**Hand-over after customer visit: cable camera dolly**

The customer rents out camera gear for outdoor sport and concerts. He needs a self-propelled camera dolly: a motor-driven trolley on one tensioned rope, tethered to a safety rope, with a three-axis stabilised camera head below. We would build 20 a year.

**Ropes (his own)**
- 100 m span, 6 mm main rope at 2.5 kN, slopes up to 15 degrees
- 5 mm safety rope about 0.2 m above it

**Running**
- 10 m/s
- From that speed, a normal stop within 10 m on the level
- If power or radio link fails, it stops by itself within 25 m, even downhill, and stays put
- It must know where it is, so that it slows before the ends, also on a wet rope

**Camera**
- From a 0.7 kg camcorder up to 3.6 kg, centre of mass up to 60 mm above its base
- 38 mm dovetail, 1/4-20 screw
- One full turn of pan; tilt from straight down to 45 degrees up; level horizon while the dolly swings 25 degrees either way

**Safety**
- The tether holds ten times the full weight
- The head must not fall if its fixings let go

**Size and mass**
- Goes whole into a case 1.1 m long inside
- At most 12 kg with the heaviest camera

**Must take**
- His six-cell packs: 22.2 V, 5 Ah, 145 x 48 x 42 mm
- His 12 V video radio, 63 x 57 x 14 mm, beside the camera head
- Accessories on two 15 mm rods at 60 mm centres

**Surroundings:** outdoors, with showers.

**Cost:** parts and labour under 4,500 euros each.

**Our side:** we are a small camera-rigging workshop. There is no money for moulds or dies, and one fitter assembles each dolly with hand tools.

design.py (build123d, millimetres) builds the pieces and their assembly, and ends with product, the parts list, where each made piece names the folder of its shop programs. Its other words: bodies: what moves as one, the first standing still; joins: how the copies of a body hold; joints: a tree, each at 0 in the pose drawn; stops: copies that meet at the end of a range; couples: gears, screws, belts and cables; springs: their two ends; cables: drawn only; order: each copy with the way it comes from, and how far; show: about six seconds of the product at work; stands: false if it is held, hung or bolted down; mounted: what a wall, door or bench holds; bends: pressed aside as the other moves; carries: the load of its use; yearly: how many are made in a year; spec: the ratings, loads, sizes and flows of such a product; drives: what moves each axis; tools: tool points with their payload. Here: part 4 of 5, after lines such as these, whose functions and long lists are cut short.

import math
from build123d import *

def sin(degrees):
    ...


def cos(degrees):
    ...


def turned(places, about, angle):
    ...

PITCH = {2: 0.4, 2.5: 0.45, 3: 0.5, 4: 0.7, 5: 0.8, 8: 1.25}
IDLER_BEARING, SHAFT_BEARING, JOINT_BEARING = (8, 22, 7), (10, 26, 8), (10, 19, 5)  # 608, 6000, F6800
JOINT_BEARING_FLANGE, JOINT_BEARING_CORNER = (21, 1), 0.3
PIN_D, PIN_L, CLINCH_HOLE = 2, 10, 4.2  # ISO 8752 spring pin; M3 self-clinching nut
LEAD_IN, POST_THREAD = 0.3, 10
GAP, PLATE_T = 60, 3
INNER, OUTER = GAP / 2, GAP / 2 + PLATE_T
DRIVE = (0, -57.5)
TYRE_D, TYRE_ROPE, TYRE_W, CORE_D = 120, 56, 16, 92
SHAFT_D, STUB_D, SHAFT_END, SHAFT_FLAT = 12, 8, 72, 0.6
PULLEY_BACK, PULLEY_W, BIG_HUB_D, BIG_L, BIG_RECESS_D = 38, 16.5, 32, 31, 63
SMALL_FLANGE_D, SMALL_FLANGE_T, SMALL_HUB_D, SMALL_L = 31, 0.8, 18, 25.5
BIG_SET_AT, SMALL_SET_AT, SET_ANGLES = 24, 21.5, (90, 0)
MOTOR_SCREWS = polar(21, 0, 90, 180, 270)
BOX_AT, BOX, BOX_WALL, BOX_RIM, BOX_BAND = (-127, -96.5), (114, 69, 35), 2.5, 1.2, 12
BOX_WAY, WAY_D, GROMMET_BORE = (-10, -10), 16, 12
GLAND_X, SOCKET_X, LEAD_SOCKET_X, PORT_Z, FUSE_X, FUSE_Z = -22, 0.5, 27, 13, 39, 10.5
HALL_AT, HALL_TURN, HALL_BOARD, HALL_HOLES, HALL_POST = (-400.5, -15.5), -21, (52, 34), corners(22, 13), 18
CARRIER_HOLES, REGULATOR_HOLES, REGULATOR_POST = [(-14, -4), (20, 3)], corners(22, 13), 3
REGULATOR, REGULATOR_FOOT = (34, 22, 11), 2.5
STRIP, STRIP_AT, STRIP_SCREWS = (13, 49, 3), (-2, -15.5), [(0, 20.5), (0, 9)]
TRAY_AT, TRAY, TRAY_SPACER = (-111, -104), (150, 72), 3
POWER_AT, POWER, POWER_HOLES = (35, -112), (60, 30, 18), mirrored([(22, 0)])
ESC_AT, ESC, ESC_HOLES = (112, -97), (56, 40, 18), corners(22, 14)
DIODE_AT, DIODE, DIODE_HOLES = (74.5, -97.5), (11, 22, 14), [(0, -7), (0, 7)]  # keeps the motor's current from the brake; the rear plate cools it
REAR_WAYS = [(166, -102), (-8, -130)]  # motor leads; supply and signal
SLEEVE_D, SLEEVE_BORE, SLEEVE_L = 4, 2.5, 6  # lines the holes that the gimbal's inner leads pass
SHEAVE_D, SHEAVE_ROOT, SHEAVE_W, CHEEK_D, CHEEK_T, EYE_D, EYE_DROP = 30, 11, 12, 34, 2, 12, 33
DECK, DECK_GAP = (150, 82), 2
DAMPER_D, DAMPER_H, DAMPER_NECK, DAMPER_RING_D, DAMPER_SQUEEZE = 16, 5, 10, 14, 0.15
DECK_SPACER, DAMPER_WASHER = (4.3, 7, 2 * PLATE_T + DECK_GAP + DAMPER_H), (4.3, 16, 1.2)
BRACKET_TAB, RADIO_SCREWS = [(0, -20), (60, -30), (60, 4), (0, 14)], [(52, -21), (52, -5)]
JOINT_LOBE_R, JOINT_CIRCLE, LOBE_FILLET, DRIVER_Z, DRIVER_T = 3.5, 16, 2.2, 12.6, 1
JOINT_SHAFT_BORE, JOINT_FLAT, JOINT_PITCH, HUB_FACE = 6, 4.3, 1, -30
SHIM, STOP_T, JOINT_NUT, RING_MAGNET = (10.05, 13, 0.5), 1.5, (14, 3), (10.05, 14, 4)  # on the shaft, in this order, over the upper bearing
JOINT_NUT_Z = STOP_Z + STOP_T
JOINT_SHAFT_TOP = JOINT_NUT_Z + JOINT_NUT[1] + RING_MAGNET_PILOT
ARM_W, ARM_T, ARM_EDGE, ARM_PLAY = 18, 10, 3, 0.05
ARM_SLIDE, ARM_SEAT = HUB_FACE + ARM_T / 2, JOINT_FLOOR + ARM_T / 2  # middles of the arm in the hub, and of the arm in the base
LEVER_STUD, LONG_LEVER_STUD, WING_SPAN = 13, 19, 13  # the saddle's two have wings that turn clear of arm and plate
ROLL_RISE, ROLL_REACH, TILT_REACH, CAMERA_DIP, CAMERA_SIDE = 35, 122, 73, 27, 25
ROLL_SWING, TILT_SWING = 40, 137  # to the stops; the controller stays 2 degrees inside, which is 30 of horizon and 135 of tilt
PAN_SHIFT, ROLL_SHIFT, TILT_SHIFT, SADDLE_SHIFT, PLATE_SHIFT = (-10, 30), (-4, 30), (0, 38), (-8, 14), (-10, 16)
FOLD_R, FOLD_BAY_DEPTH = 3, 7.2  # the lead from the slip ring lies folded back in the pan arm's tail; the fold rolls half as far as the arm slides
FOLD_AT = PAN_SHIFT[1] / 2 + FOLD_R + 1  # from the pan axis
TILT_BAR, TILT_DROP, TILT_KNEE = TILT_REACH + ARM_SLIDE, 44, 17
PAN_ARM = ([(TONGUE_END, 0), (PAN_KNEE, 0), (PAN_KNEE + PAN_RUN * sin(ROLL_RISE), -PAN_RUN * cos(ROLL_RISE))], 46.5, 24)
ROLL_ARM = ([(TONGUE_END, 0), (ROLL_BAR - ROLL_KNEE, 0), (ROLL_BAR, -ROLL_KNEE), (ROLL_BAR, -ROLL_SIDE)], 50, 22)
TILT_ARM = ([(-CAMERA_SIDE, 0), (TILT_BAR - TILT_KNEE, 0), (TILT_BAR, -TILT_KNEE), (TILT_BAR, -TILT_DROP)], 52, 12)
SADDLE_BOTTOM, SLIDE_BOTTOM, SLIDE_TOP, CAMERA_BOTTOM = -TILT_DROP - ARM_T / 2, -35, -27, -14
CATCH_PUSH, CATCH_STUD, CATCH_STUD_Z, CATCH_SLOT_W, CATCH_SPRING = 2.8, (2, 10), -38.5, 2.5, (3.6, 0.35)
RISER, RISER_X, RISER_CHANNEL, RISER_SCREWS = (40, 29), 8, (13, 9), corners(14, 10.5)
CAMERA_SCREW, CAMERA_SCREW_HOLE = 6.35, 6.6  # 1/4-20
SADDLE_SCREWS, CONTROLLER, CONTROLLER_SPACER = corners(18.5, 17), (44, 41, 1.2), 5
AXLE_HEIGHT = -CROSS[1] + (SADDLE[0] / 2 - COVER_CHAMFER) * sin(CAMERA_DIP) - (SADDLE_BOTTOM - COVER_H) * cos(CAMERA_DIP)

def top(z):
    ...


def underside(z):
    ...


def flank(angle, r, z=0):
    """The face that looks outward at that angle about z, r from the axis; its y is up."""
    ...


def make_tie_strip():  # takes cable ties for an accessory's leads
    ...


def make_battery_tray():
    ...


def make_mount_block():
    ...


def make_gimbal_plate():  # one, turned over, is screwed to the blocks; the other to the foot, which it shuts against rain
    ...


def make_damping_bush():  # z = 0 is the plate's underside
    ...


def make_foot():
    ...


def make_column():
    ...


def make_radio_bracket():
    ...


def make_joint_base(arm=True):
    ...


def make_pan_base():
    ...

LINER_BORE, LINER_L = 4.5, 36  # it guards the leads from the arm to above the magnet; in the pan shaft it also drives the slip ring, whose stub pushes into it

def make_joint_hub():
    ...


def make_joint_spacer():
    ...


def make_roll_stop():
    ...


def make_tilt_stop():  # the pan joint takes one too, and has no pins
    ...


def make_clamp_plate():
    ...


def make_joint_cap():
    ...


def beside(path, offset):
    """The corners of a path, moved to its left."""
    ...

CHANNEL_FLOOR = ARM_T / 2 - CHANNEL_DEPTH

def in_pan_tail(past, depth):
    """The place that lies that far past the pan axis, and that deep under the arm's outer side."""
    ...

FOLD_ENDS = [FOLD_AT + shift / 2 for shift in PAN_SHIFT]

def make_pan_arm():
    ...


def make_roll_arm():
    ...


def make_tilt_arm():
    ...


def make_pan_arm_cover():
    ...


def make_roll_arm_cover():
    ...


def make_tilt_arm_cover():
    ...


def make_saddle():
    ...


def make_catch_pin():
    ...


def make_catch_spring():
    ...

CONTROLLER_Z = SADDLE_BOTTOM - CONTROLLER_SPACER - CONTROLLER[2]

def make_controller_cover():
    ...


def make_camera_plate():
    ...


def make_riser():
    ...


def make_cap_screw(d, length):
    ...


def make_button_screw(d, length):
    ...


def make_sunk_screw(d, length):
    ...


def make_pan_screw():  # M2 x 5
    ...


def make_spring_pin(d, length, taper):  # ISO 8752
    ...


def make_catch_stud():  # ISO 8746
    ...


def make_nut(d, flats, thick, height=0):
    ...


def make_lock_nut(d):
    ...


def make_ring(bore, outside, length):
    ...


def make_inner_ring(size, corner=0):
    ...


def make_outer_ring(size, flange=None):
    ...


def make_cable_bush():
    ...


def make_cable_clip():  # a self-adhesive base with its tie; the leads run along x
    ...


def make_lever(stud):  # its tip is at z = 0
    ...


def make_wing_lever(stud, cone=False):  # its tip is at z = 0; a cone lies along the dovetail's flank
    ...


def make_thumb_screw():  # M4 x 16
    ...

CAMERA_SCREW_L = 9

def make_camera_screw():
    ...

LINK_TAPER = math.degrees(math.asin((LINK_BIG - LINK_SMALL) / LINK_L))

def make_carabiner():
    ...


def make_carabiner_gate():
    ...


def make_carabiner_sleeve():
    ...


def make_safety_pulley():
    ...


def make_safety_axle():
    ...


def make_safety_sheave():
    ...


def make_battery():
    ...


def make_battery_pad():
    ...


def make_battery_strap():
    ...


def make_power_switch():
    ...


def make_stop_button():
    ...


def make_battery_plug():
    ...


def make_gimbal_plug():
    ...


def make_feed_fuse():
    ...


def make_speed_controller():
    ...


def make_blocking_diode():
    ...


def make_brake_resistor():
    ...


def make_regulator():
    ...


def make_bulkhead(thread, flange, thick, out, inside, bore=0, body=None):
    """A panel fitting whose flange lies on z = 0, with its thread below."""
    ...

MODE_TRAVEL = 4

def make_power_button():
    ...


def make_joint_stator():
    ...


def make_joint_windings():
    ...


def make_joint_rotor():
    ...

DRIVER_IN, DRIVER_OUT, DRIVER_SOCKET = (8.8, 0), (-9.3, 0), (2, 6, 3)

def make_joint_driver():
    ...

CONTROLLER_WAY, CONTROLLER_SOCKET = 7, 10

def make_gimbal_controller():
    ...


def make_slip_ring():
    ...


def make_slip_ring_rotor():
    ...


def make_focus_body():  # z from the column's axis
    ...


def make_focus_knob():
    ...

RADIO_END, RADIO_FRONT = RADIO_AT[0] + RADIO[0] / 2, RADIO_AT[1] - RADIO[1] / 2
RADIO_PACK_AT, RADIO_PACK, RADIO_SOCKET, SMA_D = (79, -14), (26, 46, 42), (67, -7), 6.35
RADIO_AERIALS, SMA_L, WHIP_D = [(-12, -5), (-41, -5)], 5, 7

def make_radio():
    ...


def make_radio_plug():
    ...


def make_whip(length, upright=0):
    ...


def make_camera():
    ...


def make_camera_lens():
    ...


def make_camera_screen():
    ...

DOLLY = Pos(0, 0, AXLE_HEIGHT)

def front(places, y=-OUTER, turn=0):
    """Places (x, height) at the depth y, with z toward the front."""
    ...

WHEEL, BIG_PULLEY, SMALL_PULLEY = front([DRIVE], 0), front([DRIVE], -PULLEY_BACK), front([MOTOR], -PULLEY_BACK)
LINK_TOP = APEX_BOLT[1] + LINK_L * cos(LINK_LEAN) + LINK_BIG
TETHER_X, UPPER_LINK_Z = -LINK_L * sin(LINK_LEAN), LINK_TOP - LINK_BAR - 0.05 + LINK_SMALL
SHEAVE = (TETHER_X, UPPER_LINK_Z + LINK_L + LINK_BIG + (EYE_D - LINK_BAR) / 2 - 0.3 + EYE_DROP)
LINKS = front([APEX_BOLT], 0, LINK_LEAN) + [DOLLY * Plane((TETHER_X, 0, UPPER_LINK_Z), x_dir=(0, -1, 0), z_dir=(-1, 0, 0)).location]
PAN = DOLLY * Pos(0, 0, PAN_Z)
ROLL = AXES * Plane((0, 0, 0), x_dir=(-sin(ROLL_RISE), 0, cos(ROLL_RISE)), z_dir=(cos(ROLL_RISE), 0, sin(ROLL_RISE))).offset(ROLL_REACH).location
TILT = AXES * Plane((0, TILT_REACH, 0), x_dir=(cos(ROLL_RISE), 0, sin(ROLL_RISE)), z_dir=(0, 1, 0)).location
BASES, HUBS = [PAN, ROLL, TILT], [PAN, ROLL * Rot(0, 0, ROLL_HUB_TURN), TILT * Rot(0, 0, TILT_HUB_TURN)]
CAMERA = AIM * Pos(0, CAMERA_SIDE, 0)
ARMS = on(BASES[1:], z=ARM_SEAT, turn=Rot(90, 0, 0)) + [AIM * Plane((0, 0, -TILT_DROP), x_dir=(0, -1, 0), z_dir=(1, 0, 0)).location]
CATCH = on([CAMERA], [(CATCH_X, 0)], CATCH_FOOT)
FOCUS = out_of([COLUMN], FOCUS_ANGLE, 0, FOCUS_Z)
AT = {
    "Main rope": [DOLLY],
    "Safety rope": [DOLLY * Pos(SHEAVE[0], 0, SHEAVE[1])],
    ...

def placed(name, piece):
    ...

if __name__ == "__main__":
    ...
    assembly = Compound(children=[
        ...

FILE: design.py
        *placed("Carrier nut", make_lock_nut(3)),  # Carrier nut
        *placed("Regulator spacer", make_ring(3.2, 6, REGULATOR_POST)),  # Regulator spacer
        *placed("Regulator", make_regulator()),  # Regulator
        *placed("Regulator screw", make_cap_screw(3, 10)),  # Regulator screw
        *placed("Tie strip", make_tie_strip()),  # Tie strip
        *placed("Strip screw", make_button_screw(2.5, 8)),  # Strip screw
        *placed("Battery tray", make_battery_tray()),  # Battery tray
        *placed("Tray spacer", make_ring(3.2, 6, TRAY_SPACER)),  # Tray spacer
        *placed("Tray screw", make_sunk_screw(3, 16)),  # Tray screw
        *placed("Tray nut", make_lock_nut(3)),  # Tray nut
        *placed("Battery pad", make_battery_pad()),  # Battery pad
        *placed("Battery", make_battery()),  # Battery
        *placed("Battery strap", make_battery_strap()),  # Battery strap
        *placed("Power switch", make_power_switch()),  # Power switch
        *placed("Stop button", make_stop_button()),  # Stop button
        *placed("Battery plug", make_battery_plug()),  # Battery plug
        *placed("Feed fuse", make_feed_fuse()),  # Feed fuse
        *placed("Cable clip", make_cable_clip()),  # Cable clip
        *placed("Speed controller", make_speed_controller()),  # Speed controller
        *placed("Blocking diode", make_blocking_diode()),  # Blocking diode
        *placed("Brake resistor", make_brake_resistor()),  # Brake resistor
        *placed("Resistor bolt", make_button_screw(3, 12)),  # Resistor bolt
        *placed("Resistor nut", make_lock_nut(3)),  # Resistor nut
        *placed("Unit screw", make_button_screw(3, 6)),  # Unit screw
        *placed("Carabiner", make_carabiner()),  # Carabiner
        *placed("Carabiner gate", make_carabiner_gate()),  # Carabiner gate
        *placed("Carabiner sleeve", make_carabiner_sleeve()),  # Carabiner sleeve
        *placed("Safety pulley", make_safety_pulley()),  # Safety pulley
        *placed("Safety pulley axle", make_safety_axle()),  # Safety pulley axle
        *placed("Safety sheave", make_safety_sheave()),  # Safety sheave
        *placed("Mount block", make_mount_block()),  # Mount block
        *placed("Gimbal plate", make_gimbal_plate()),  # Gimbal plate
        *placed("Damping bush", make_damping_bush()),  # Damping bush
        *placed("Damping ring", make_ring(DECK_SPACER[1], DAMPER_RING_D, DECK_GAP * (1 + DAMPER_SQUEEZE))),  # Damping ring
        *placed("Deck spacer", make_ring(*DECK_SPACER)),  # Deck spacer
        *placed("Damper washer", make_ring(*DAMPER_WASHER)),  # Damper washer
        *placed("Gimbal plate screw", make_sunk_screw(4, 10)),  # Gimbal plate screw
        *placed("Gimbal bolt", make_button_screw(4, 25)),  # Gimbal bolt
        *placed("Foot", make_foot()),  # Foot
        *placed("Power button", make_power_button()),  # Power button
        *placed("Column", make_column()),  # Column
        *placed("Column screw", make_sunk_screw(3, 8)),  # Column screw
        *placed("Column floor screw", make_cap_screw(2.5, 12)),  # Column floor screw
        *placed("Cable bush", make_cable_bush()),  # Cable bush
        *placed("Slip ring", make_slip_ring()),  # Slip ring
        *placed("Slip ring rotor", make_slip_ring_rotor()),  # Slip ring rotor
        *placed("Slip ring screw", make_pan_screw()),  # Slip ring screw
        *placed("Focus wheel body", make_focus_body()),  # Focus wheel body
        *placed("Focus wheel", make_focus_knob()),  # Focus wheel
        *placed("Focus wheel screw", make_cap_screw(2.5, 6)),  # Focus wheel screw
        *placed("Radio bracket", make_radio_bracket()),  # Radio bracket
        *placed("Bracket pin", make_spring_pin(PIN_D, PIN_L, 0.45)),  # Bracket pin
        *placed("Thumb screw", make_thumb_screw()),  # Thumb screw
        *placed("Radio", make_radio()),  # Radio
        *placed("Straight aerial", make_whip(63)),  # Straight aerial
        *placed("Folded aerial", make_whip(27, 47)),  # Folded aerial
        *placed("Radio socket", make_bulkhead(SMA_D, 9, 2, 7, 4)),  # Radio socket
        *placed("Radio screw", make_cap_screw(3, 12)),  # Radio screw
        *placed("Radio plug", make_radio_plug()),  # Radio plug
        *placed("Gimbal plug", make_gimbal_plug()),  # Gimbal plug
        *placed("Pan base", make_pan_base()),  # Pan base
        *placed("Joint base", make_joint_base()),  # Joint base
        *placed("Joint stator", make_joint_stator()),  # Joint stator
        *placed("Joint windings", make_joint_windings()),  # Joint windings
        *placed("Joint rotor", make_joint_rotor()),  # Joint rotor
        *placed("Joint hub", make_joint_hub()),  # Joint hub
        *placed("Joint bearing outer", make_outer_ring(JOINT_BEARING, JOINT_BEARING_FLANGE)),  # Joint bearing outer
        *placed("Joint bearing inner", make_inner_ring(JOINT_BEARING, JOINT_BEARING_CORNER)),  # Joint bearing inner
        *placed("Joint spacer", make_joint_spacer()),  # Joint spacer
        *placed("Shaft liner", make_ring(LINER_BORE, JOINT_SHAFT_BORE + 0.1, LINER_L)),  # Shaft liner
        *placed("Joint shim", make_ring(*SHIM)),  # Joint shim
        *placed("Tilt stop", make_tilt_stop()),  # Tilt stop
        *placed("Roll stop", make_roll_stop()),  # Roll stop
        *placed("Stop pin", make_spring_pin(PIN_D, PIN_L, 0.45)),  # Stop pin
        *placed("Joint nut", make_nut(JOINT_BEARING[0], *JOINT_NUT)),  # Joint nut
        *placed("Ring magnet", make_ring(*RING_MAGNET)),  # Ring magnet
        *placed("Lead sleeve", make_ring(SLEEVE_BORE, SLEEVE_D + 0.1, SLEEVE_L)),  # Lead sleeve
        *placed("Joint driver", make_joint_driver()),  # Joint driver
        *placed("Driver screw", make_pan_screw()),  # Driver screw
        *placed("Joint cap", make_joint_cap()),  # Joint cap
        *placed("Cap screw", make_cap_screw(2.5, 10)),  # Cap screw
        *placed("Tongue screw", make_cap_screw(3, 12)),  # Tongue screw
        *placed("Clamp plate", make_clamp_plate()),  # Clamp plate
        *placed("Clamp screw", make_sunk_screw(3, 8)),  # Clamp screw
        *placed("Lever", make_lever(LEVER_STUD)),  # Lever
        *placed("Long lever", make_wing_lever(LONG_LEVER_STUD)),  # Long lever
        *placed("Plate lever", make_wing_lever(LEVER_STUD, cone=True)),  # Plate lever
        *placed("Arm stop screw", make_sunk_screw(3, 16)),  # Arm stop screw
        *placed("Saddle stop screw", make_sunk_screw(3, 20)),  # Saddle stop screw
        *placed("Pan arm", make_pan_arm()),  # Pan arm
        *placed("Pan arm cover", make_pan_arm_cover()),  # Pan arm cover
        *placed("Roll arm", make_roll_arm()),  # Roll arm
        *placed("Roll arm cover", make_roll_arm_cover()),  # Roll arm cover
        *placed("Tilt arm", make_tilt_arm()),  # Tilt arm
        *placed("Tilt arm cover", make_tilt_arm_cover()),  # Tilt arm cover
        *placed("Saddle", make_saddle()),  # Saddle
        *placed("Catch pin", make_catch_pin()),  # Catch pin
        *placed("Catch stud", make_catch_stud()),  # Catch stud
        *placed("Catch spring", make_catch_spring()),  # Catch spring
        *placed("Controller spacer", make_ring(3.2, 6, CONTROLLER_SPACER)),  # Controller spacer
        *placed("Gimbal controller", make_gimbal_controller()),  # Gimbal controller
        *placed("Controller cover", make_controller_cover()),  # Controller cover
        *placed("Cover screw", make_cap_screw(3, 16)),  # Cover screw
        *placed("Camera plate", make_camera_plate()),  # Camera plate
        *placed("Riser", make_riser()),  # Riser
        *placed("Riser screw", make_sunk_screw(3, 14)),  # Riser screw
        *placed("Camera screw", make_camera_screw()),  # Camera screw
        *placed("Camera", make_camera()),  # Camera
        *placed("Camera lens", make_camera_lens()),  # Camera lens
        *placed("Camera screen", make_camera_screen()),  # Camera screen
    ])


# ================================================================ the product: pieces
ALUMINIUM, BLACK, BRIGHT, DARK, PLASTIC = "aluminium 6061-T6", "black anodised", "stainless steel", "blackened steel", "black plastic"


def made(material, finish, *names):
    return {name: {"folder": name.lower().replace(" ", "_"), "material": material, "finish": finish} for name in names}


def standard(what, finish, *names):
    return {name: {"bought": what, "finish": finish} for name in names}


def unit(what, material, finish, grams, *threads, **more):
    return {"bought": what, "material": material, "finish": finish, "grams": grams, **({"threads": list(threads)} if threads else {}), **more}


def thread(d, z0, z1, place=(0, 0), male=False, pitch=None, face=Plane.XY):
    start, end = [list(face.from_local_coords((*place, z))) for z in (z0, z1)]
    return {"male": male, "d": d, "pitch": pitch or PITCH[d], "from": start, "to": end}


def tapped(places, d, depth, face=Plane.XY):
    return [thread(d, 0, -depth, place, face=face) for place in places]


def set_threads(d, hub, z):
    return [thread(d, 0, (STUB_D - hub) / 2, face=flank(angle, hub / 2, z)) for angle in SET_ANGLES]


def standoff(d, flats, length, depth, material, finish, grams):
    return unit(f"threaded hexagon spacer M{d} x {length}, {flats} across flats, {material}", material, finish, grams, thread(d, 0, depth), thread(d, length, length - depth))


def panel_nut(d, pitch, thick, finish):
    return unit(f"panel nut M{d} x {pitch}", "brass", finish, round(d * thick / 20, 1), thread(d, 0, thick, pitch=pitch))


MOTOR_UNIT = "brushless outrunner motor 5055, 270 KV, sensored, 22.2 V, 30 A, 60 A peak, shaft 8"
JOINT_MOTOR = "frameless torque motor, outer rotor 42 x 16.5, stator 36 x 10, 12 V, 0.2 N m, 0.45 N m peak"
BRAKE_UNIT = "spring-applied brake, slim, 74 x 22, bore 10 with keyway, 4 N m, 3 kJ a stop, released by 24 V 14 W (from 18 V)"
SWITCH_UNIT = "anti-spark power switch 60 V 60 A with 60 A fuse, XT90 socket, latching stop button, enable input, and two fused 2 A outputs, one from ahead of the switch and one from behind it"
JOINT_BEARING_UNIT, DAMPER_UNIT = "flanged ball bearing F6800-2RS, 10 x 19 x 5, C0 840 N", "two-part silicone gel bush 16 mm, for a 10 mm hole in a 3 mm plate, 10 N/mm"
POT_UNIT, MODE_UNIT = "rotary potentiometer 16 mm, 10k linear, D shaft 20, M7", "slide switch SPDT, panel mounted, 4 mm travel, with detent"
LINK_UNIT, BLOCK_UNIT = "screw-gate carabiner, aluminium, 73 x 42, 10 kN", "rope pulley 30 mm for 5 mm rope, ball bearing, 10 kN"
SLIP_UNIT, FOCUS_UNIT = "capsule slip ring 12.5 mm, 12 ways of 2 A", "focus wheel with rotary encoder and friction brake, CAN"
RADIO_UNIT, CAMERA_UNIT = "video and control radio 5.8 GHz 12 V 6 W, with buffer battery", "camcorder with its battery and lens remote"
AERIAL_UNIT, SMA_PITCH = "stub aerial 2.4 GHz on an SMA bulkhead", 0.706

# Every screw and joint nut that has no lock nut goes in with medium thread locker; the levers have a nylon patch; the thumb screw and the camera screw stay dry.
PIECES = {
    **made(ALUMINIUM, BLACK, "Front plate", "Rear plate", "Motor plate", "Bearing housing", "Rod", "Rod clamp", "Regulator carrier", "Battery tray", "Mount block", "Gimbal plate", "Foot", "Column",
           "Radio bracket", "Pan base", "Joint base", "Clamp plate", "Pan arm", "Roll arm", "Tilt arm", "Saddle", "Camera plate", "Riser", "Dowel post"),
    **made(ALUMINIUM, "aluminium", "Axle spacer", "Bearing spacer", "Wheel hub", "Wheel core", "Tyre ring", "Tie strip", "Joint spacer"),
    **made("aluminium 7075-T6", BLACK, "Joint hub"),
    **made("stainless steel 303", BRIGHT, "Drive shaft", "Tether sleeve", "Catch pin"),
    **made("stainless steel 304", BRIGHT, "Roll stop", "Tilt stop", "Catch spring"),
    **made("acetal (POM)", "#c9cacb plastic", "Idler", "Encoder idler"),
    **made("TPU", "#303030 plastic", "Tyre"),
    **made("PA12", "#26282b plastic", "Box", "Lid", "Joint cap", "Controller cover", "Tyre guard"),
    **made("rubber EPDM", "black rubber", "Pan arm cover", "Roll arm cover", "Tilt arm cover"),
    **made("FR4", "green plastic", "Control board", "Hall board"),
    **standard("ISO7380 M2.5x8", BRIGHT, "Hall screw", "Strip screw"),

    **standard("ISO7380 M3x6", BRIGHT, "Board screw", "Unit screw"),
    **standard("ISO7380 M3x8", BRIGHT, "Lug screw", "Housing screw", "Box screw", "Guard screw"),
    **standard("ISO7380 M3x12", BRIGHT, "Resistor bolt"),
    **standard("ISO7380 M3x16", BRIGHT, "Carrier bolt"),
    **standard("ISO7380 M4x8", BRIGHT, "Motor screw"),
    **standard("ISO7380 M4x10", BRIGHT, "Chord screw"),
    **standard("ISO7380 M4x16", BRIGHT, "Motor plate bolt", "Accessory bolt"),
    **standard("ISO7380 M4x20", BRIGHT, "Rod clamp bolt"),
    **standard("ISO7380 M4x25", DARK, "Gimbal bolt"),
    **standard("ISO7380 M5x12", BRIGHT, "Keel screw"),
    **standard("ISO4762 M2.5x6", DARK, "Focus wheel screw"),
    **standard("ISO4762 M2.5x10", DARK, "Cap screw"),
    **standard("ISO4762 M2.5x12", DARK, "Column floor screw"),
    **standard("ISO4762 M3x10", BRIGHT, "Regulator screw"),
    **standard("ISO4762 M3x12", DARK, "Tongue screw", "Radio screw"),
    **standard("ISO4762 M3x16", DARK, "Cover screw"),
    **standard("ISO4762 M3x20", DARK, "Rod pinch screw", "Hub screw"),
    **standard("ISO4762 M3x25", BRIGHT, "Tyre screw"),
    **standard("ISO4762 M3x30", BRIGHT, "Brake screw"),
    **standard("ISO4762 M8x80", BRIGHT, "Axle bolt"),
    **standard("ISO10642 M3x8", DARK, "Lid screw", "Column screw", "Clamp screw", "Rear housing screw"),
    **standard("ISO10642 M3x14", DARK, "Riser screw"),
    **standard("ISO10642 M3x16", BRIGHT, "Tray screw"),
    **standard("ISO10642 M3x16", DARK, "Arm stop screw"),
    **standard("ISO10642 M3x20", DARK, "Saddle stop screw"),
    **standard("ISO10642 M4x10", BRIGHT, "Gimbal plate screw"),
    **standard("ISO7045 M2x5", BRIGHT, "Slip ring screw", "Driver screw"),
    **standard("ISO4026 M4x5", DARK, "Motor set screw"),
    **standard("ISO4026 M5x12", DARK, "Pulley set screw"),
    **standard("ISO10511 M3", BRIGHT, "Tyre nut", "Carrier nut", "Tray nut", "Resistor nut"),
    **standard("ISO10511 M4", BRIGHT, "Motor plate nut", "Rod clamp nut"),
    **standard("ISO7040 M8", BRIGHT, "Axle nut"),
    **standard("CLINCH M3", "zinc steel", "Brake nut"),
    **standard("ISO7089 M4", BRIGHT, "Chord washer", "Motor plate washer", "Rod clamp washer"),
    **standard("ISO7089 M5", BRIGHT, "Keel washer"),
    **standard("INSERT M3x5", "brass", "Insert", "Guard insert"),
    **standard("MAGNET 3x8", "nickel", "Encoder magnet"),
    **standard("BEARING 608", "steel", "Idler bearing outer", "Idler bearing inner"),
    **standard("BEARING 6000", "steel", "Shaft bearing outer", "Shaft bearing inner"),
    **standard("LED 5", "#19d27a plastic", "Green lamp"),
    **standard("LED 3", "#c8c8c0 plastic", "Link lamp"),
    "Hub pin": unit("slotted spring pin ISO 8752 3 x 24, heavy duty, 6.32 kN", "spring steel", DARK, 0.8, flexible=True),
    **{name: unit("slotted spring pin ISO 8752 2 x 10, heavy duty, 2.82 kN", "spring steel", DARK, 0.15) for name in ("Stop pin", "Bracket pin")},
    "Catch stud": unit("grooved pin 2 x 10, round head, steel, ISO 8746", "steel", DARK, 0.3),
    "Brake key": unit("parallel key DIN6885 A 3 x 3 x 16, steel C45", "steel C45", "steel", 1.08),
    "Joint nut": unit("thin panel nut M10 x 1, 14 across flats, 3 thick, stainless A4, non-magnetic", "stainless steel", BRIGHT, 2.2, thread(JOINT_BEARING[0], 0, JOINT_NUT[1], pitch=JOINT_PITCH)),
    "Joint shim": unit("shim washer 10 x 13 x 0.5, steel", "steel", "steel", 0.2),
    "Damper washer": unit("large or penny washer M4, 16 x 1.2, steel", "steel", DARK, 1.8),
    "Axle washer": unit("large washer 8.4 x 20 x 2", BRIGHT, BRIGHT, 4),
    "Chord post": standoff(4, 7, GAP, POST_THREAD, "brass", "nickel", 20),
    "Lug post": standoff(3, 5.5, GAP, POST_THREAD, "brass", "brass", 12),
    "Rope keeper": standoff(3, 5.5, GAP, POST_THREAD, "brass", "nickel", 12),
    "Keel post": standoff(5, 8, GAP, POST_THREAD, "brass", "nickel", 25),
    "Hall post": standoff(2.5, 5, HALL_POST, 7, "nylon", PLASTIC, 0.3),
    "Deck spacer": unit("steel spacer sleeve 4.3 x 7 x 13", "steel", "zinc steel", 2.4),
    "Damping bush": unit(DAMPER_UNIT, "silicone", "black rubber", 1.2),
    "Damping ring": unit(DAMPER_UNIT, "silicone", "black rubber", 0.3),
    "Regulator spacer": unit("aluminium spacer 3.2 x 6 x 3", "aluminium", "aluminium", 0.2),
    "Controller spacer": unit("aluminium spacer 3.2 x 6 x 5", "aluminium", "aluminium", 0.3),
    "Tray spacer": unit("aluminium spacer 3.2 x 6 x 3", "aluminium", "aluminium", 0.2),
    "Grommet": unit("push-in rubber grommet for a 16 mm hole in a 3 mm panel", "rubber", "black rubber", 1),
    "Cable bush": unit("rubber cable bush for a 6 mm hole", "rubber", "black rubber", 0.2),
    "Lead sleeve": unit("silicone sleeve 4 x 2.5, cut 6 long", "silicone", "black rubber", 0.1),
    "Shaft liner": unit("silicone tube 6 x 4.5, cut 36 long", "silicone", "white plastic", 0.5),
    "Cable clip": unit("self-adhesive cable tie mount 10 x 10, with a 2.5 mm tie", "nylon", PLASTIC, 0.4),
    "Lanyard eye": unit("swaged flag eye M5 for 1.5 mm wire rope, 1.2 kN", BRIGHT, BRIGHT, 3),
    "Lanyard stop": unit("swaged button stop for 1.5 mm wire rope", "steel", DARK, 0.8),
    "Main rope": unit("sheathed HMPE rope 6 mm, 25 kN", "rope", "#2c4a86 plastic", 32, flexible=True),
    "Safety rope": unit("sheathed HMPE rope 5 mm, 18 kN", "rope", "#ece8ea plastic", 22, flexible=True),
    "Large pulley": unit("timing pulley HTD 3M, 84 teeth, for a 15 mm belt, bore 8", "aluminium", "aluminium", 185, *set_threads(5, BIG_HUB_D, BIG_SET_AT)),
    "Small pulley": unit("timing pulley HTD 3M, 28 teeth, flanged, for a 15 mm belt, bore 8", "aluminium", "aluminium", 27, *set_threads(4, SMALL_HUB_D, SMALL_SET_AT)),
    "Belt": unit("timing belt HTD 495-3M-15", "rubber", "black rubber", 18, flexible=True),
    "Motor stator": unit(MOTOR_UNIT, "aluminium, laminated steel and copper", BLACK, 230, *tapped(MOTOR_SCREWS, 4, 7)),
    "Motor bell": unit(MOTOR_UNIT, "steel with neodymium magnets", "steel", 150),
    "Brake body": unit(BRAKE_UNIT, "steel and copper", "zinc steel", 470),
    "Brake rotor": unit(BRAKE_UNIT, "steel with friction linings", "steel", 50),
    "Brake resistor": unit("aluminium-housed wirewound resistor 0.5 ohm 100 W, 2.5 kJ a pulse", "aluminium", "gold", 115),
    "Battery": unit("lithium polymer pack 6S 22.2 V 5 Ah 30C with protection board and thermistor", "lithium polymer cells", "#2b2b2e plastic", 720),
    "Battery pad": unit("self-adhesive non-slip battery pad 145 x 48 x 2", "rubber", "black rubber", 15),
    "Battery strap": unit("hook-and-loop strap 20 x 250", "webbing", PLASTIC, 5, flexible=True),
    "Battery plug": unit("XT90 plug, 90 A", "nylon", "yellow plastic", 8),
    "Power switch": unit(SWITCH_UNIT, "aluminium", BLACK, 55, *tapped(POWER_HOLES, 3, 3.8, underside(0))),
    "Stop button": unit(SWITCH_UNIT, "plastic", "red plastic", 4),
    "Feed fuse": unit("in-line fuse holder with a 10 A mini blade fuse", "nylon", PLASTIC, 5),
    "Speed controller": unit("brushless servo controller, sensored, 12-60 V 60 A, with brake chopper, a 1 A holding-brake output that switches the brake's minus, and an enable input that shuts bridge and brake output", "aluminium", BLACK, 85, *tapped(ESC_HOLES, 3, 5, underside(0))),
    "Blocking diode": unit("Schottky diode 100 V 80 A, potted and insulated in an aluminium case 11 x 22 x 14", "aluminium", BLACK, 10, *tapped(DIODE_HOLES, 3, 5, underside(0))),
    "Regulator": unit("step-down regulator 15-40 V to 12 V 15 A, potted, current limited", "aluminium", "#55575a paint", 28, *tapped(turned(STRIP_SCREWS, STRIP_AT, 0), 2.5, 6, top(REGULATOR[2]))),
    "Receiver": unit("radio control receiver 2.4 GHz, 5 V, SBUS, with failsafe", "plastic", PLASTIC, 9),
    "Potentiometer body": unit(POT_UNIT, "zinc steel", "zinc steel", 6.5, thread(7, 1, 7, male=True, pitch=0.75)),
    "Potentiometer shaft": unit(POT_UNIT, "aluminium", "aluminium", 1.6),
    "Potentiometer nut": panel_nut(7, 0.75, 2, DARK),
    "Speed knob": unit("control knob 10 x 12, push-on, for a 6 mm D shaft", "ABS", PLASTIC, 1),
    "Mode switch": unit(MODE_UNIT, "steel", DARK, 2.5),
    "Mode slider": unit(MODE_UNIT, "plastic", "grey plastic", 0.3),
    "Gland": unit("brass cable gland M12 x 1.5, cable 3 to 6.5 mm", "brass", "nickel", 9, thread(12, 0, -6, male=True, pitch=1.5)),
    "Gland nut": panel_nut(12, 1.5, 2.8, "nickel"),
    "Service socket": unit("GX aviation connector, 12 mm panel socket, 4 pins, 125 V, 5 A", "zinc", "nickel", 6, thread(12, 0, 9.5, male=True, pitch=1)),
    "Service socket nut": panel_nut(12, 1, 2, "nickel"),
    "Lead socket": unit("panel socket, 3 pins, with its keyed plug", "nylon", PLASTIC, 2),
    "Fuse holder": unit("panel fuse holder M10 with a fast 5 A fuse", "nylon", "#b9babc plastic", 5, thread(10, 0, -10, male=True, pitch=1)),
    "Fuse holder nut": panel_nut(10, 1, 2.5, "nickel"),
    "Aerial socket": unit(AERIAL_UNIT, "brass", "gold", 3, thread(SMA_D, 0, -8, male=True, pitch=SMA_PITCH)),
    "Aerial": unit(AERIAL_UNIT, "plastic", "#8c8880 plastic", 2),
    "Aerial nut": unit("SMA bulkhead nut 1/4-36", "brass", "gold", 0.5, thread(SMA_D, 0, 2, pitch=SMA_PITCH)),
    "Carabiner": unit(LINK_UNIT, "aluminium", "#0a8fb4 paint", 17),
    "Carabiner gate": unit(LINK_UNIT, "aluminium", "gold", 4),
    "Carabiner sleeve": unit(LINK_UNIT, "aluminium", "#d0304a paint", 3),
    "Safety pulley": unit(BLOCK_UNIT, "aluminium", "#7fe0a0 paint", 16),
    "Safety pulley axle": unit(BLOCK_UNIT, BRIGHT, BRIGHT, 4),
    "Safety sheave": unit(BLOCK_UNIT, "aluminium", "#3d8a58 paint", 15),
    "Power button": unit("push button 8 mm, momentary", "plastic", "#4a4c50 plastic", 2),
    "Slip ring": unit(SLIP_UNIT, "plastic", PLASTIC, 6),
    "Slip ring rotor": unit(SLIP_UNIT, "plastic and gold rings", "gold", 2),
    "Focus wheel body": unit(FOCUS_UNIT, "aluminium", BLACK, 24),
    "Focus wheel": unit(FOCUS_UNIT, "aluminium", BLACK, 22),
    "Thumb screw": unit("knurled thumb screw M4 x 16", "steel", DARK, 9, thread(4, 0, -16, male=True)),
    "Radio": unit(RADIO_UNIT, "aluminium", BLACK, 230, *tapped(RADIO_SCREWS, 3, 7), *[thread(SMA_D, 0, -SMA_L - 1, place, pitch=SMA_PITCH, face=flank(0, RADIO_END)) for place in RADIO_AERIALS],
                  thread(SMA_D, 0, -4, RADIO_SOCKET, pitch=SMA_PITCH, face=flank(270, -RADIO_FRONT))),
    "Straight aerial": unit("whip aerial 5.8 GHz, SMA", "plastic", PLASTIC, 5, thread(SMA_D, 0, -SMA_L, male=True, pitch=SMA_PITCH)),
    "Folded aerial": unit("whip aerial 5.8 GHz with a knuckle, SMA", "plastic", PLASTIC, 6, thread(SMA_D, 0, -SMA_L, male=True, pitch=SMA_PITCH)),
    "Gimbal plug": unit("XT30 plug and socket, 15 A", "nylon", "#3a3632 plastic", 3),
    "Radio plug": unit("two-pole latching plug, 2.5 mm pitch", "nylon", "red plastic", 0.4),
    "Radio socket": unit(RADIO_UNIT, "brass", "gold", 3, thread(SMA_D, 0, -4, male=True, pitch=SMA_PITCH)),
    "Joint stator": unit(JOINT_MOTOR, "laminated silicon steel and copper", "steel", 48),
    "Joint windings": unit(JOINT_MOTOR, "copper", "copper", 8),
    "Joint rotor": unit(JOINT_MOTOR, "steel ring with neodymium magnets", "#26282b paint", 36),
    "Joint bearing outer": unit(JOINT_BEARING_UNIT, "bearing steel", "steel", 4.2),
    "Joint bearing inner": unit(JOINT_BEARING_UNIT, "bearing steel", "steel", 2),
    "Ring magnet": unit("ring magnet 14 x 10 x 4, N42SH, magnetised across", "neodymium", "nickel", 2.3),
    "Joint driver": unit("gimbal motor driver 12 V 4 A with magnetic encoder, CAN", "FR4", "green plastic", 4),
    "Gimbal controller": unit("gimbal controller with inertial sensor, 12 V, CAN", "FR4", "green plastic", 8),
    "Lever": unit(f"clamping lever M4 x {LEVER_STUD}, with a nylon locking patch", BRIGHT, BRIGHT, 4, thread(4, 0, LEVER_STUD, male=True)),
    "Long lever": unit(f"wing screw M4 x {LONG_LEVER_STUD}, {WING_SPAN} across, with a nylon locking patch", BRIGHT, BRIGHT, 4, thread(4, 0, LONG_LEVER_STUD, male=True)),
    "Plate lever": unit(f"wing screw M4 x {LEVER_STUD}, {WING_SPAN} across, with a 120 degree brass tip and a nylon locking patch", BRIGHT, BRIGHT, 3.5, thread(4, 1.2, LEVER_STUD, male=True)),
    "Camera screw": unit(f"camera screw 1/4-20 x {CAMERA_SCREW_L}", BRIGHT, BRIGHT, 5, thread(CAMERA_SCREW, 0, -CAMERA_SCREW_L, male=True, pitch=1.27)),
    "Camera": unit(CAMERA_UNIT, "plastic", "#1d1e20 plastic", 680, thread(CAMERA_SCREW, 0, -6.5, (RISER_X, 0), pitch=1.27, face=underside(CAMERA_BOTTOM))),
    "Camera lens": unit(CAMERA_UNIT, "glass", "#15122a plastic", 15),
    "Camera screen": unit(CAMERA_UNIT, "glass", "#4b4650 plastic", 5),
}
PIECES["Joint hub"]["threads"] = [thread(JOINT_BEARING[0], JOINT_SHAFT_TOP, JOINT_NUT_Z, male=True, pitch=JOINT_PITCH)]


# ================================================================ the product: what moves
def copies(names, *numbers):
    """The copies of these pieces: all, or those with the numbers given."""
    return [f"{name}-{k}" for name in names.split(", ") for k in numbers or range(1, len(AT[name]) + 1)]


def nth(names, n, each=1):
    """The n-th set of copies, counted from 1."""
    return copies(names, *range((n - 1) * each + 1, n * each + 1))


def joined(how, ones, others):
    return [[one, other, how] for one, other in zip(ones, others * (len(ones) // len(others)))]


def along(place, x=0, y=0, z=1):
    return [round(v, 6) for v in (place * Pos(x, y, z)).position - place.position]


def hinge(name, body, place, **more):
    return {"name": name, "type": "hinge", "on": body, "moves": name, "at": list(place.position), "axis": along(place), **more}


def slide(name, body, place, way, shift, holds_by):
    return {"name": name, "type": "slide", "on": body, "moves": name, "at": list(place.position), "axis": along(place, *way), "range": list(shift), "holds_by": holds_by}


def arm_slide(name, n, line, shift):
    outward = (Vector(*line[-2]) - Vector(*line[-1])).normalized()
    return slide(f"{name} arm", name, ARMS[n - 1] * Pos(*line[-1]), outward, shift, [f"Lever-{n}", f"{name.capitalize()} arm-1"])


KEYED_WASHERS = ["Tilt stop-1", "Roll stop-1", "Tilt stop-2"]


def turning_side(n):
    return (nth("Joint hub, Joint rotor, Joint spacer, Shaft liner, Joint shim, Joint nut, Ring magnet, Clamp plate, Lever, Arm stop screw", n) + [KEYED_WASHERS[n - 1]]
            + nth("Joint bearing inner", n, 2) + nth("Clamp screw", n, 4))


def fixed_side(n):
    return (nth("Joint stator, Joint windings, Lead sleeve, Joint driver", n) + nth("Joint bearing outer, Driver screw", n, 2)
            + nth("Joint base, Joint cap", n - 1) + nth("Cap screw", n - 1, 3) + nth("Tongue screw, Stop pin", n - 1, 2))


BODIES = {
    "ropes": copies("Main rope, Safety rope"),
    "left idler": copies("Encoder idler, Encoder magnet") + copies("Idler bearing outer", 1, 3),
    "right idler": copies("Idler") + copies("Idler bearing outer", 2, 4),
    "drive wheel": copies("Drive shaft, Shaft bearing inner, Wheel hub, Wheel core, Tyre, Tyre ring, Hub screw, Tyre screw, Tyre nut, Hub pin, Large pulley, Pulley set screw, Brake key, Brake rotor"),
    "motor": copies("Motor bell, Small pulley, Motor set screw"),
    "lower link": nth("Carabiner, Carabiner gate, Carabiner sleeve", 1),
    "upper link": nth("Carabiner, Carabiner gate, Carabiner sleeve", 2),
    "safety pulley": copies("Safety pulley, Safety pulley axle"),
    "safety sheave": copies("Safety sheave"),
    "speed knob": copies("Potentiometer shaft, Speed knob"),
    "mode": copies("Mode slider"),
    "focus wheel": copies("Focus wheel"),
    "pan": turning_side(1) + copies("Slip ring rotor"),
    "pan arm": copies("Pan arm, Pan arm cover") + fixed_side(2),
    "roll": turning_side(2),
    "roll arm": copies("Roll arm, Roll arm cover") + fixed_side(3),
    "tilt": turning_side(3),
    "tilt arm": copies("Tilt arm, Tilt arm cover"),
    "saddle": nth("Clamp plate", 4) + nth("Clamp screw", 4, 4) + copies(
        "Saddle, Long lever, Plate lever, Saddle stop screw, Catch spring, Controller spacer, Gimbal controller, Controller cover, Cover screw"),
    "catch": copies("Catch pin, Catch stud"),
    "camera plate": copies("Camera plate, Riser, Riser screw, Camera screw, Camera, Camera lens, Camera screen"),
}
BODIES["frame"] = [copy for copy in copies(", ".join(AT)) if not any(copy in body for body in BODIES.values())]

JOINS = [
    *joined("press", copies("Encoder magnet") + copies("Idler bearing outer", 1, 3), ["Encoder idler-1"]),
    *joined("press", copies("Idler bearing outer", 2, 4), ["Idler-1"]),
    *joined("press", copies("Shaft bearing inner, Hub pin"), ["Drive shaft-1"]),
    *joined("press", copies("Hub pin"), ["Wheel hub-1"]),
    *joined("press", copies("Joint bearing outer", 1, 3, 5, 2, 4, 6), copies("Pan base, Joint base")),
    *joined("glue", copies("Joint stator"), copies("Pan base, Joint base")),
    *joined("glue", copies("Joint rotor"), copies("Joint hub")),
    *joined("glue", copies("Ring magnet"), copies("Joint nut")),
    *joined("press", copies("Slip ring rotor"), ["Shaft liner-1"]),
    *joined("press", copies("Stop pin", 1, 3, 2, 4), copies("Joint base")),
    *joined("press", copies("Bracket pin"), ["Pan base-1"]),
    *joined("press", copies("Catch stud"), ["Catch pin-1"]),
    *joined("press", copies("Brake nut"), ["Rear plate-1"]),
    *joined("press", copies("Damping bush"), ["Gimbal plate-2"]),
    *joined("clamp", copies("Pan arm cover, Roll arm cover, Tilt arm cover"), copies("Pan arm, Roll arm, Tilt arm")),  # squeezed between the channel's walls
    *joined("press", copies("Insert"), ["Box-1"]),  # melted in, and held by their knurls
    *joined("press", copies("Guard insert"), ["Tyre guard-1"]),
    *joined("glue", copies("Receiver, Lead socket"), ["Box-1"]),  # the receiver by double-sided tape
    *joined("glue", copies("Green lamp, Link lamp, Mode switch"), ["Lid-1"]),
    *joined("press", copies("Speed knob"), ["Potentiometer shaft-1"]),
    *joined("press", copies("Battery plug, Radio plug"), copies("Power switch, Radio")),  # plugged in by hand, and held by their sprung contacts
    *joined("glue", copies("Power button"), ["Foot-1"]),
    *joined("glue", copies("Cable clip", 1, 2, 3, 4, 5), ["Front plate-1"]),
    *joined("glue", ["Cable clip-6", "Feed fuse-1", "Cable clip-7"], ["Rear plate-1", "Rear plate-1", "Gimbal plate-2"]),
    *joined("press", copies("Shaft liner"), copies("Joint hub")),
    *joined("press", copies("Lead sleeve"), copies("Pan base, Joint base, Column, Column, Column")),
    *joined("snap", copies("Grommet"), ["Front plate-1", "Rear plate-1", "Rear plate-1"]),
    *joined("press", copies("Cable bush"), ["Column-1"]),
    *joined("clamp", copies("Rod", 1, 1, 2, 2), copies("Rod clamp")),
    *joined("clamp", copies("Radio bracket"), ["Pan base-1"]),
    *joined("glue", copies("Battery pad"), ["Battery tray-1"]),
    *joined("tie", copies("Battery strap"), ["Battery-1"]),  # closed by hook and loop
    *joined("tie", copies("Battery strap"), ["Battery tray-1"]),
]

# The span of 100 m is the free rope between the two padded stops that the rigger clamps on it. The controller is taught its end points inside them,
# slows for each from where the brake alone could still stop the dolly, and zeroes its count again at walking pace against a stop.
TRAVEL = 99000
JOINTS = [
    {"name": "travel", "type": "slide", "on": "ropes", "moves": "frame", "at": [0, 0, AXLE_HEIGHT + DRIVE[1] + TYRE_ROPE], "axis": [1, 0, 0], "range": [-TRAVEL / 2, TRAVEL / 2]},
    hinge("drive wheel", "frame", WHEEL[0]),
    hinge("motor", "frame", SMALL_PULLEY[0]),
    hinge("left idler", "frame", AT["Encoder idler"][0]),
    hinge("right idler", "frame", AT["Idler"][0]),
    hinge("lower link", "frame", LINKS[0], slack=True),
    hinge("upper link", "lower link", front([(TETHER_X, LINK_TOP)], 0)[0], slack=True),
    hinge("safety pulley", "upper link", front([(TETHER_X, SHEAVE[1] - EYE_DROP)], 0)[0], slack=True),
    hinge("safety sheave", "safety pulley", AT["Safety sheave"][0]),
    hinge("pan", "frame", PAN, range=[-180, 180]),  # the slip ring turns without end; the coiled video lead sets the range
    arm_slide("pan", 1, PAN_ARM[0], PAN_SHIFT),
    hinge("roll", "pan arm", ROLL, range=[-ROLL_SWING, ROLL_SWING]),
    arm_slide("roll", 2, ROLL_ARM[0], ROLL_SHIFT),
    hinge("tilt", "roll arm", TILT, range=[CAMERA_DIP - TILT_SWING, CAMERA_DIP + TILT_SWING]),
    arm_slide("tilt", 3, TILT_ARM[0], TILT_SHIFT),
    slide("saddle", "tilt arm", CAMERA * Pos(0, 0, -TILT_DROP), (0, 1, 0), SADDLE_SHIFT, copies("Long lever, Tilt arm")),
    slide("camera plate", "saddle", CAMERA * Pos(0, 0, SLIDE_BOTTOM), (1, 0, 0), PLATE_SHIFT, copies("Plate lever, Camera plate")),
    {"name": "catch", "type": "slide", "on": "saddle", "moves": "catch", "at": list(CATCH[0].position), "axis": along(CATCH[0]), "range": [-CATCH_PUSH, 0]},
    hinge("speed knob", "frame", AT["Speed knob"][0], range=[-150, 150], holds_by=copies("Potentiometer body, Potentiometer shaft")),
    hinge("focus wheel", "frame", FOCUS[0], holds_by=copies("Focus wheel body, Focus wheel")),
    {"name": "mode", "type": "slide", "on": "frame", "moves": "mode", "at": list(AT["Mode slider"][0].position), "axis": [1, 0, 0], "range": [-MODE_TRAVEL, 0], "holds_by": copies("Mode switch, Mode slider")},
]
RANGES = {joint["name"]: joint.get("range") for joint in JOINTS}
STOPS = [{"joint": joint, "at": at, "between": [one, other]} for joint, one, others in (
    ("roll", "Roll stop-1", ["Stop pin-2", "Stop pin-1"]), ("tilt", "Tilt stop-2", ["Stop pin-4", "Stop pin-3"]),
    ("pan arm", "Pan arm-1", 2 * ["Arm stop screw-1"]), ("roll arm", "Roll arm-1", 2 * ["Arm stop screw-2"]), ("tilt arm", "Tilt arm-1", 2 * ["Arm stop screw-3"]),
    ("saddle", "Saddle stop screw-1", 2 * ["Tilt arm-1"]), ("camera plate", "Camera plate-1", 2 * ["Catch pin-1"]), ("catch", "Catch stud-1", 2 * ["Saddle-1"])) for at, other in zip(RANGES[joint], others)]
ROLLERS = {"drive wheel": ["Tyre-1", "Main rope-1"], "left idler": ["Encoder idler-1", "Main rope-1"], "right idler": ["Idler-1", "Main rope-1"], "safety sheave": ["Safety sheave-1", "Safety rope-1"]}


# ================================================================ the product: order of assembly
FRONT, REAR, ABOVE, BELOW = [0, -1, 0], [0, 1, 0], [0, 0, 1], [0, 0, -1]


def put(names, way=None, travel=40):
    return {"put": names, **({"from": way, "travel": travel} if way else {})}


def fit(names, travel=30, sign=1):
    """Copies that go in along the first one's own axis, as a screw does."""
    name, number = names[0].rsplit("-", 1)
    return put(names, along(AT[name][int(number) - 1], z=sign), travel)


def stack(names, *numbers, travel=30):
    return [fit(copies(name, *numbers), travel) for name in names.split(", ")]


def singly(names):
    return [fit([name]) for name in names]


def group(name, first, *steps):
    return {"group": name, "steps": [put(first), *steps]}


def idler_steps(name, n):
    magnets = stack("Encoder magnet") if n == 1 else []
    return group(name.lower(), [f"{name}-1"], fit(copies("Idler bearing outer, Idler bearing inner", n)), put(nth("Bearing spacer", n), REAR), fit(copies("Idler bearing outer, Idler bearing inner", n + 2)), *magnets)


def joint_steps(name, n):
    up, down = along(BASES[n - 1]), along(BASES[n - 1], z=-1)
    base, pins = (nth("Joint base", n - 1), nth("Stop pin", n - 1, 2)) if n > 1 else (["Pan base-1"], ["Bracket pin-1"])
    return [group(f"{name} rotor", nth("Joint hub", n), put(nth("Joint rotor", n), up), *stack("Shaft liner", n, travel=40)),
            group(f"{name} joint", base, fit(pins), fit(nth("Joint bearing outer, Joint bearing inner", 2 * n - 1)), put(nth("Joint spacer", n), down), fit(nth("Joint bearing outer, Joint bearing inner", 2 * n)),
                  fit(nth("Lead sleeve", n)), put(nth("Joint stator, Joint windings", n), down), put([f"@{name} rotor"], down), *stack("Joint shim", n), fit([KEYED_WASHERS[n - 1]]),
                  *stack("Joint nut, Ring magnet, Lever, Joint driver", n), fit(nth("Driver screw", n, 2)))]


def arm_steps(name, n):
    """The arm is screwed into the base of the joint that it carries; its lead is plugged in and laid in the channel, and the channel and the joint are closed."""
    arm, up = f"{name} arm", along(BASES[n])
    return [put([f"{arm}-1"], up, 60), fit(nth("Tongue screw", n, 2)), put([f"{arm} cover-1"], along(ARMS[n - 1], 1, 1, 0)), *stack("Joint cap", n), fit(nth("Cap screw", n, 3))]


def clamp_steps(n):
    return [fit(nth("Clamp plate", n), 12), fit(nth("Clamp screw", n, 4), 12), fit(nth("Arm stop screw", n) if n < 4 else ["Saddle stop screw-1"], 22)]


def link_steps(n):
    link = LINKS[n - 1]
    return [{"put": nth("Carabiner", n), "path": [along(link, 0, -14, 0), along(link, 35, 0, 0), [0, 0, 90]]}, put(nth("Carabiner gate, Carabiner sleeve", n), along(link * Rot(0, 0, LINK_TAPER), -1, 0, 0))]


ORDER = [
    idler_steps("Encoder idler", 1), idler_steps("Idler", 2),
    group("wheel", ["Drive shaft-1"], put(["Wheel hub-1"], REAR, 60), *stack("Hub pin"), put(["Wheel core-1"], FRONT, 90), *stack("Hub screw"), put(["Tyre-1"], FRONT, 90),  # the tyre is warmed and stretched on
          put(["Tyre ring-1"], FRONT, 90), put(["Tyre ring-2"], REAR, 60), *stack("Tyre screw, Tyre nut"),
          *[fit(nth("Shaft bearing outer, Shaft bearing inner", n), 55) for n in (1, 2)], *stack("Brake key", travel=10)),
    group("guard", ["Tyre guard-1"], *stack("Guard insert")),
    group("motor", ["Motor plate-1"], put(copies("Motor stator, Motor bell"), REAR, 50), *stack("Motor screw")),
    group("box", ["Box-1"], fit(nth("Insert", 1, 4)), fit(copies("Insert", *range(5, 13))), *stack("Receiver", travel=40), fit(["Service socket-1"], 11, -1), *stack("Gland, Lead socket, Fuse holder"),
          *stack("Gland nut, Service socket nut", travel=8), fit(["Fuse holder nut-1"], 17)),
    group("lid", ["Lid-1"], put(copies("Green lamp, Link lamp"), REAR), put(copies("Mode switch, Mode slider"), REAR), put(copies("Potentiometer body, Potentiometer shaft"), REAR), *stack("Potentiometer nut, Speed knob")),
    group("front side", ["Front plate-1"], put(["Bearing housing-1"], REAR), *stack("Housing screw"), fit(["Grommet-1"]), fit(nth("Cable clip", 1, 5)),
          *stack("Hall post"), fit(nth("Hall screw", 1, 4)), *stack("Hall board"), fit(nth("Hall screw", 2, 4)),
          put(["@box"], FRONT), *stack("Box screw"), fit(copies("Aerial socket, Aerial")), *stack("Aerial nut"),
          *stack("Regulator carrier, Carrier bolt, Carrier nut, Regulator spacer, Regulator, Regulator screw, Tie strip, Strip screw"),
          put(["@motor"], FRONT, 70), *stack("Motor plate washer, Motor plate bolt, Motor plate nut"),
          *stack("Rod clamp", 1), *stack("Rod clamp washer, Rod clamp bolt, Rod clamp nut", 1, 2), *stack("Rod", travel=150), *stack("Rod pinch screw", 1, 2)),
    put(["Rear plate-1"]), *stack("Brake nut"), put(["Bearing housing-2"], FRONT), *stack("Rear housing screw"), fit(copies("Grommet", 2, 3)), fit(["Cable clip-6"]),
    put(["@guard"], FRONT), *stack("Guard screw, Brake resistor, Resistor bolt, Resistor nut"),
    fit(copies("Power switch, Stop button")), *stack("Feed fuse, Speed controller, Blocking diode, Unit screw, Tray spacer"), put(["Battery tray-1"], REAR), *stack("Tray screw, Tray nut"),
    put(copies("Dowel post, Chord post, Lug post, Rope keeper, Keel post, Mount block"), FRONT),
    fit(nth("Chord washer", 2, 8) + nth("Keel washer", 2, 4) + ["Lanyard eye-2"]), fit(nth("Chord screw, Lug screw", 2, 8) + nth("Keel screw", 2, 5)),
    fit(nth("Axle washer", 2, 3)), *stack("Axle bolt", travel=90), put(nth("Axle spacer", 2, 2) + ["Tether sleeve-1"], FRONT, 90),
    put(["@encoder idler"], FRONT, 70), put(["@idler"], FRONT, 70), fit(nth("Axle spacer", 1, 2), 50), put(["@wheel"], FRONT, 70),
    put(["@front side"], FRONT, 110), fit(nth("Chord washer", 1, 8) + nth("Keel washer", 1, 4) + ["Lanyard eye-1"] + nth("Axle washer", 1, 3)),
    fit(nth("Chord screw, Lug screw", 1, 8) + nth("Keel screw", 1, 5) + copies("Axle nut")),
    fit(copies("Brake body, Brake rotor")), *stack("Brake screw", travel=35),
    group("outer clamp", ["Rod clamp-2"], *stack("Rod pinch screw, Rod clamp washer", 3, 4), *stack("Accessory bolt"), *stack("Rod clamp nut", 3, 4)), put(["@outer clamp"], FRONT, 50),
    *stack("Large pulley, Small pulley", travel=45), *singly(copies("Pulley set screw, Motor set screw")),
    {"put": ["Belt-1"], "in_place": "wound"},  # slipped over the pulleys with the motor slid inward, then tensioned
    put(["Gimbal plate-1"], BELOW), fit(nth("Gimbal plate screw", 1, 4)),
    *joint_steps("pan", 1), *joint_steps("roll", 2), *joint_steps("tilt", 3),
    group("column", ["@pan joint"], put(["Radio bracket-1"], ABOVE), *stack("Thumb screw, Column"), fit(copies("Lead sleeve", 4, 5), 60), fit(["Lead sleeve-6"]), *stack("Column floor screw", travel=60),
          fit(copies("Slip ring, Slip ring rotor"), 70), *stack("Slip ring screw", travel=60), *singly(copies("Cable bush")), fit(copies("Focus wheel body, Focus wheel")), *stack("Focus wheel screw, Foot"),
          *singly(copies("Column screw, Power button")), fit(["Gimbal plate-2"]), fit(nth("Gimbal plate screw", 2, 4)), fit(["Cable clip-7"]), put(copies("Damping bush"), BELOW),
          put(copies("Deck spacer"), BELOW), *stack("Damping ring")),
    group("pan link", ["@roll joint"], *arm_steps("Pan", 1)),
    group("roll link", ["@tilt joint"], *arm_steps("Roll", 2)),
    group("saddle", ["Saddle-1"], *stack("Catch spring, Catch pin, Catch stud, Long lever, Plate lever")),
    group("tilt link", ["Tilt arm-1"], put(["Tilt arm cover-1"], along(ARMS[2], 1, 1, 0)), put(["@saddle"], along(CAMERA)), *clamp_steps(4), *stack("Controller spacer"),
          fit(["Gimbal controller-1"], sign=-1), fit(["Controller cover-1"], sign=-1), *stack("Cover screw")),
    group("camera", copies("Camera, Camera lens, Camera screen"), fit(["Riser-1"], sign=-1), *stack("Camera screw"), fit(["Camera plate-1"], sign=-1), *stack("Riser screw")),
    put(["@column"], BELOW), *stack("Damper washer, Gimbal bolt"), put(copies("Lanyard stop"), BELOW, 15),
    put(["@pan link"], BELOW), *clamp_steps(1),
    put(["@roll link"], along(ROLL, z=-1)), *clamp_steps(2),
    put(["@tilt link"], FRONT), *clamp_steps(3),
    {**put(["@camera"], along(CAMERA, 1, 0, 0), 120), "aside": {copy: along(CAMERA, z=-CATCH_PUSH) for copy in BODIES["catch"]}},  # the plate's ramp pushes the catch down
    {"put": copies("Radio, Radio socket"), "path": [[0, 0, -1], [60, 0, 0]]}, *stack("Radio screw, Straight aerial, Folded aerial, Radio plug", travel=15), put(["Gimbal plug-1"], FRONT),
    *stack("Control board, Board screw"), put(["@lid"], FRONT), *stack("Lid screw"),  # the leads are drawn into the box before the board goes in, and plugged before the lid goes on
    *stack("Battery pad, Battery"), {"put": copies("Battery strap"), "in_place": "wound"}, fit(["Battery plug-1"], 12),
    {"put": ["Main rope-1"], "in_place": "threaded"},
    *link_steps(1), *link_steps(2),
    {"put": copies("Safety pulley, Safety pulley axle, Safety sheave"), "in_place": "opened"},  # its eye is hooked into the upper carabiner through the open gate
    {"put": ["Safety rope-1"], "in_place": "threaded"},
]


# ================================================================ the product: cables
def lead(d, finish, *runs):
    """A cable of straights and round bends. A run is (body, place, corners); a corner's fourth number is its bend radius."""
    points = [(body, (place * Pos(*corner[:3])).position, corner[3] if len(corner) > 3 else 40) for body, place, path in runs for corner in path]
    legs = [b[1] - a[1] for a, b in zip(points, points[1:])]
    slopes = [0] + [math.tan(math.radians(u.get_angle(v)) / 2) for u, v in zip(legs, legs[1:])] + [0]
    radii = [min([r] + [0.99 * legs[i].length / (slopes[i] + slopes[i + 1] + 1e-6) for i in (k - 1, k) if 0 <= i < len(legs)]) for k, (_, _, r) in enumerate(points)]
    through = []
    for (body, point, _), u, v, slope, r in zip(points, legs[:1] + legs, legs + legs[-1:], slopes, radii):
        for station, way in ((point - u.normalized() * r * slope, u), (point + v.normalized() * r * slope, v)):
            if not through or (station - Vector(through[-1][1])).length > 1:
                through.append([body, list(station), list(way.normalized())])
    return {"d": d, "finish": finish, "through": through}


def wire(d, finish, *path, place=DOLLY, shift=(0, 0, 0)):
    return lead(d, finish, ("frame", Pos(*shift) * place, path))


BUS_D, BUS_BEND, BUS_LANE, CORE_WIRE = 1, 3.3, CHANNEL_FLOOR + 1.3, 1.2


def fold():
    """From the pan shaft into the arm's tail, round, and back underneath. The four cores lie side by side."""
    lower = FOLD_BAY_DEPTH - BUS_D / 2 - 0.1
    upper, turn = lower - 2 * FOLD_R, FOLD_AT + FOLD_R
    return [(body, ARMS[0], [(*in_pan_tail(past, depth), 0, r)]) for body, past, depth, r in (
        ("pan", 0, upper, BUS_BEND), ("pan arm", turn, upper, FOLD_R), ("pan arm", turn, lower, FOLD_R), ("pan arm", FOLD_ENDS[0], lower, 10), ("pan arm", FOLD_ENDS[0] / 2, ARM_T / 2 - BUS_LANE, 10))]


def bus(n, start, line, _tail, bend):
    """Power and CAN through the hollow shaft of joint n and along the channel of its arm, to the next driver or to the controller."""
    name = ("pan", "roll", "tilt")[n - 1]
    path = beside(line, BUS_LANE)[::-1]
    socket, under = DRIVER_Z + DRIVER_T + 1.5 - ARM_SEAT, CONTROLLER_Z - 1.5
    into_arm = fold() if n == 1 else [(name, ARMS[n - 1], [(*path[0], 0, BUS_BEND)])]
    runs = [(("pan", "pan arm", "roll arm")[n - 1], BASES[n - 1], start), (name, BASES[n - 1], [(0, 0, -10)]), *into_arm,
            (f"{name} arm", ARMS[n - 1], [(x, y, 0, bend + 0.3) for x, y in path[1:-1]])]
    if n < 3:
        return lead(BUS_D, "black plastic", *runs, (f"{name} arm", ARMS[n - 1], [(23, BUS_LANE, 0), (13, socket, 0), (DRIVER_IN[0] + 1, socket, 0)]))
    return lead(BUS_D, "black plastic", *runs, ("saddle", ARMS[2], [(*path[-1], 0, BUS_BEND)]), ("saddle", CAMERA, [(0, 0, under, BUS_BEND), (0, 1 - CONTROLLER_SOCKET, under)]))


def coiled(start, end, turns, fixed, r=5):
    """The stations of a stretch of the coiled camera lead; its first turns hang from the frame."""
    start, end = (DOLLY * Pos(*start)).position, (DOLLY * Pos(*end)).position
    axis = Plane(start, z_dir=end - start)
    rise = (end - start).length / turns
    return [["frame" if k <= 4 * fixed else "camera plate", list(axis.from_local_coords((r * cos(90 * k), r * sin(90 * k), rise * k / 4))),
             list((axis.x_dir * -sin(90 * k) + axis.y_dir * cos(90 * k) + axis.z_dir * (rise / (2 * math.pi * r))).normalized())] for k in range(4 * turns + 1)]


RED, WHITE, GREY, SHEATH = "red plastic", "white plastic", "#8d9194 plastic", "black rubber"
WAY_X, WAY_Z = turned([BOX_WAY], BOX_AT, 0)[0]
PORT_Y, PORT_FACE = -OUTER - PORT_Z, BOX_AT[1] - BOX[1] / 2
POWER_END, ESC_START, ESC_END = POWER_AT[0] + POWER[0] / 2, ESC_AT[0] - ESC[0] / 2, ESC_AT[0] + ESC[0] / 2
DIODE_ENDS = [DIODE_AT[0] + k * DIODE[0] / 2 for k in (-1, 1)]
MOTOR_WAY, SUPPLY_WAY = REAR_WAYS
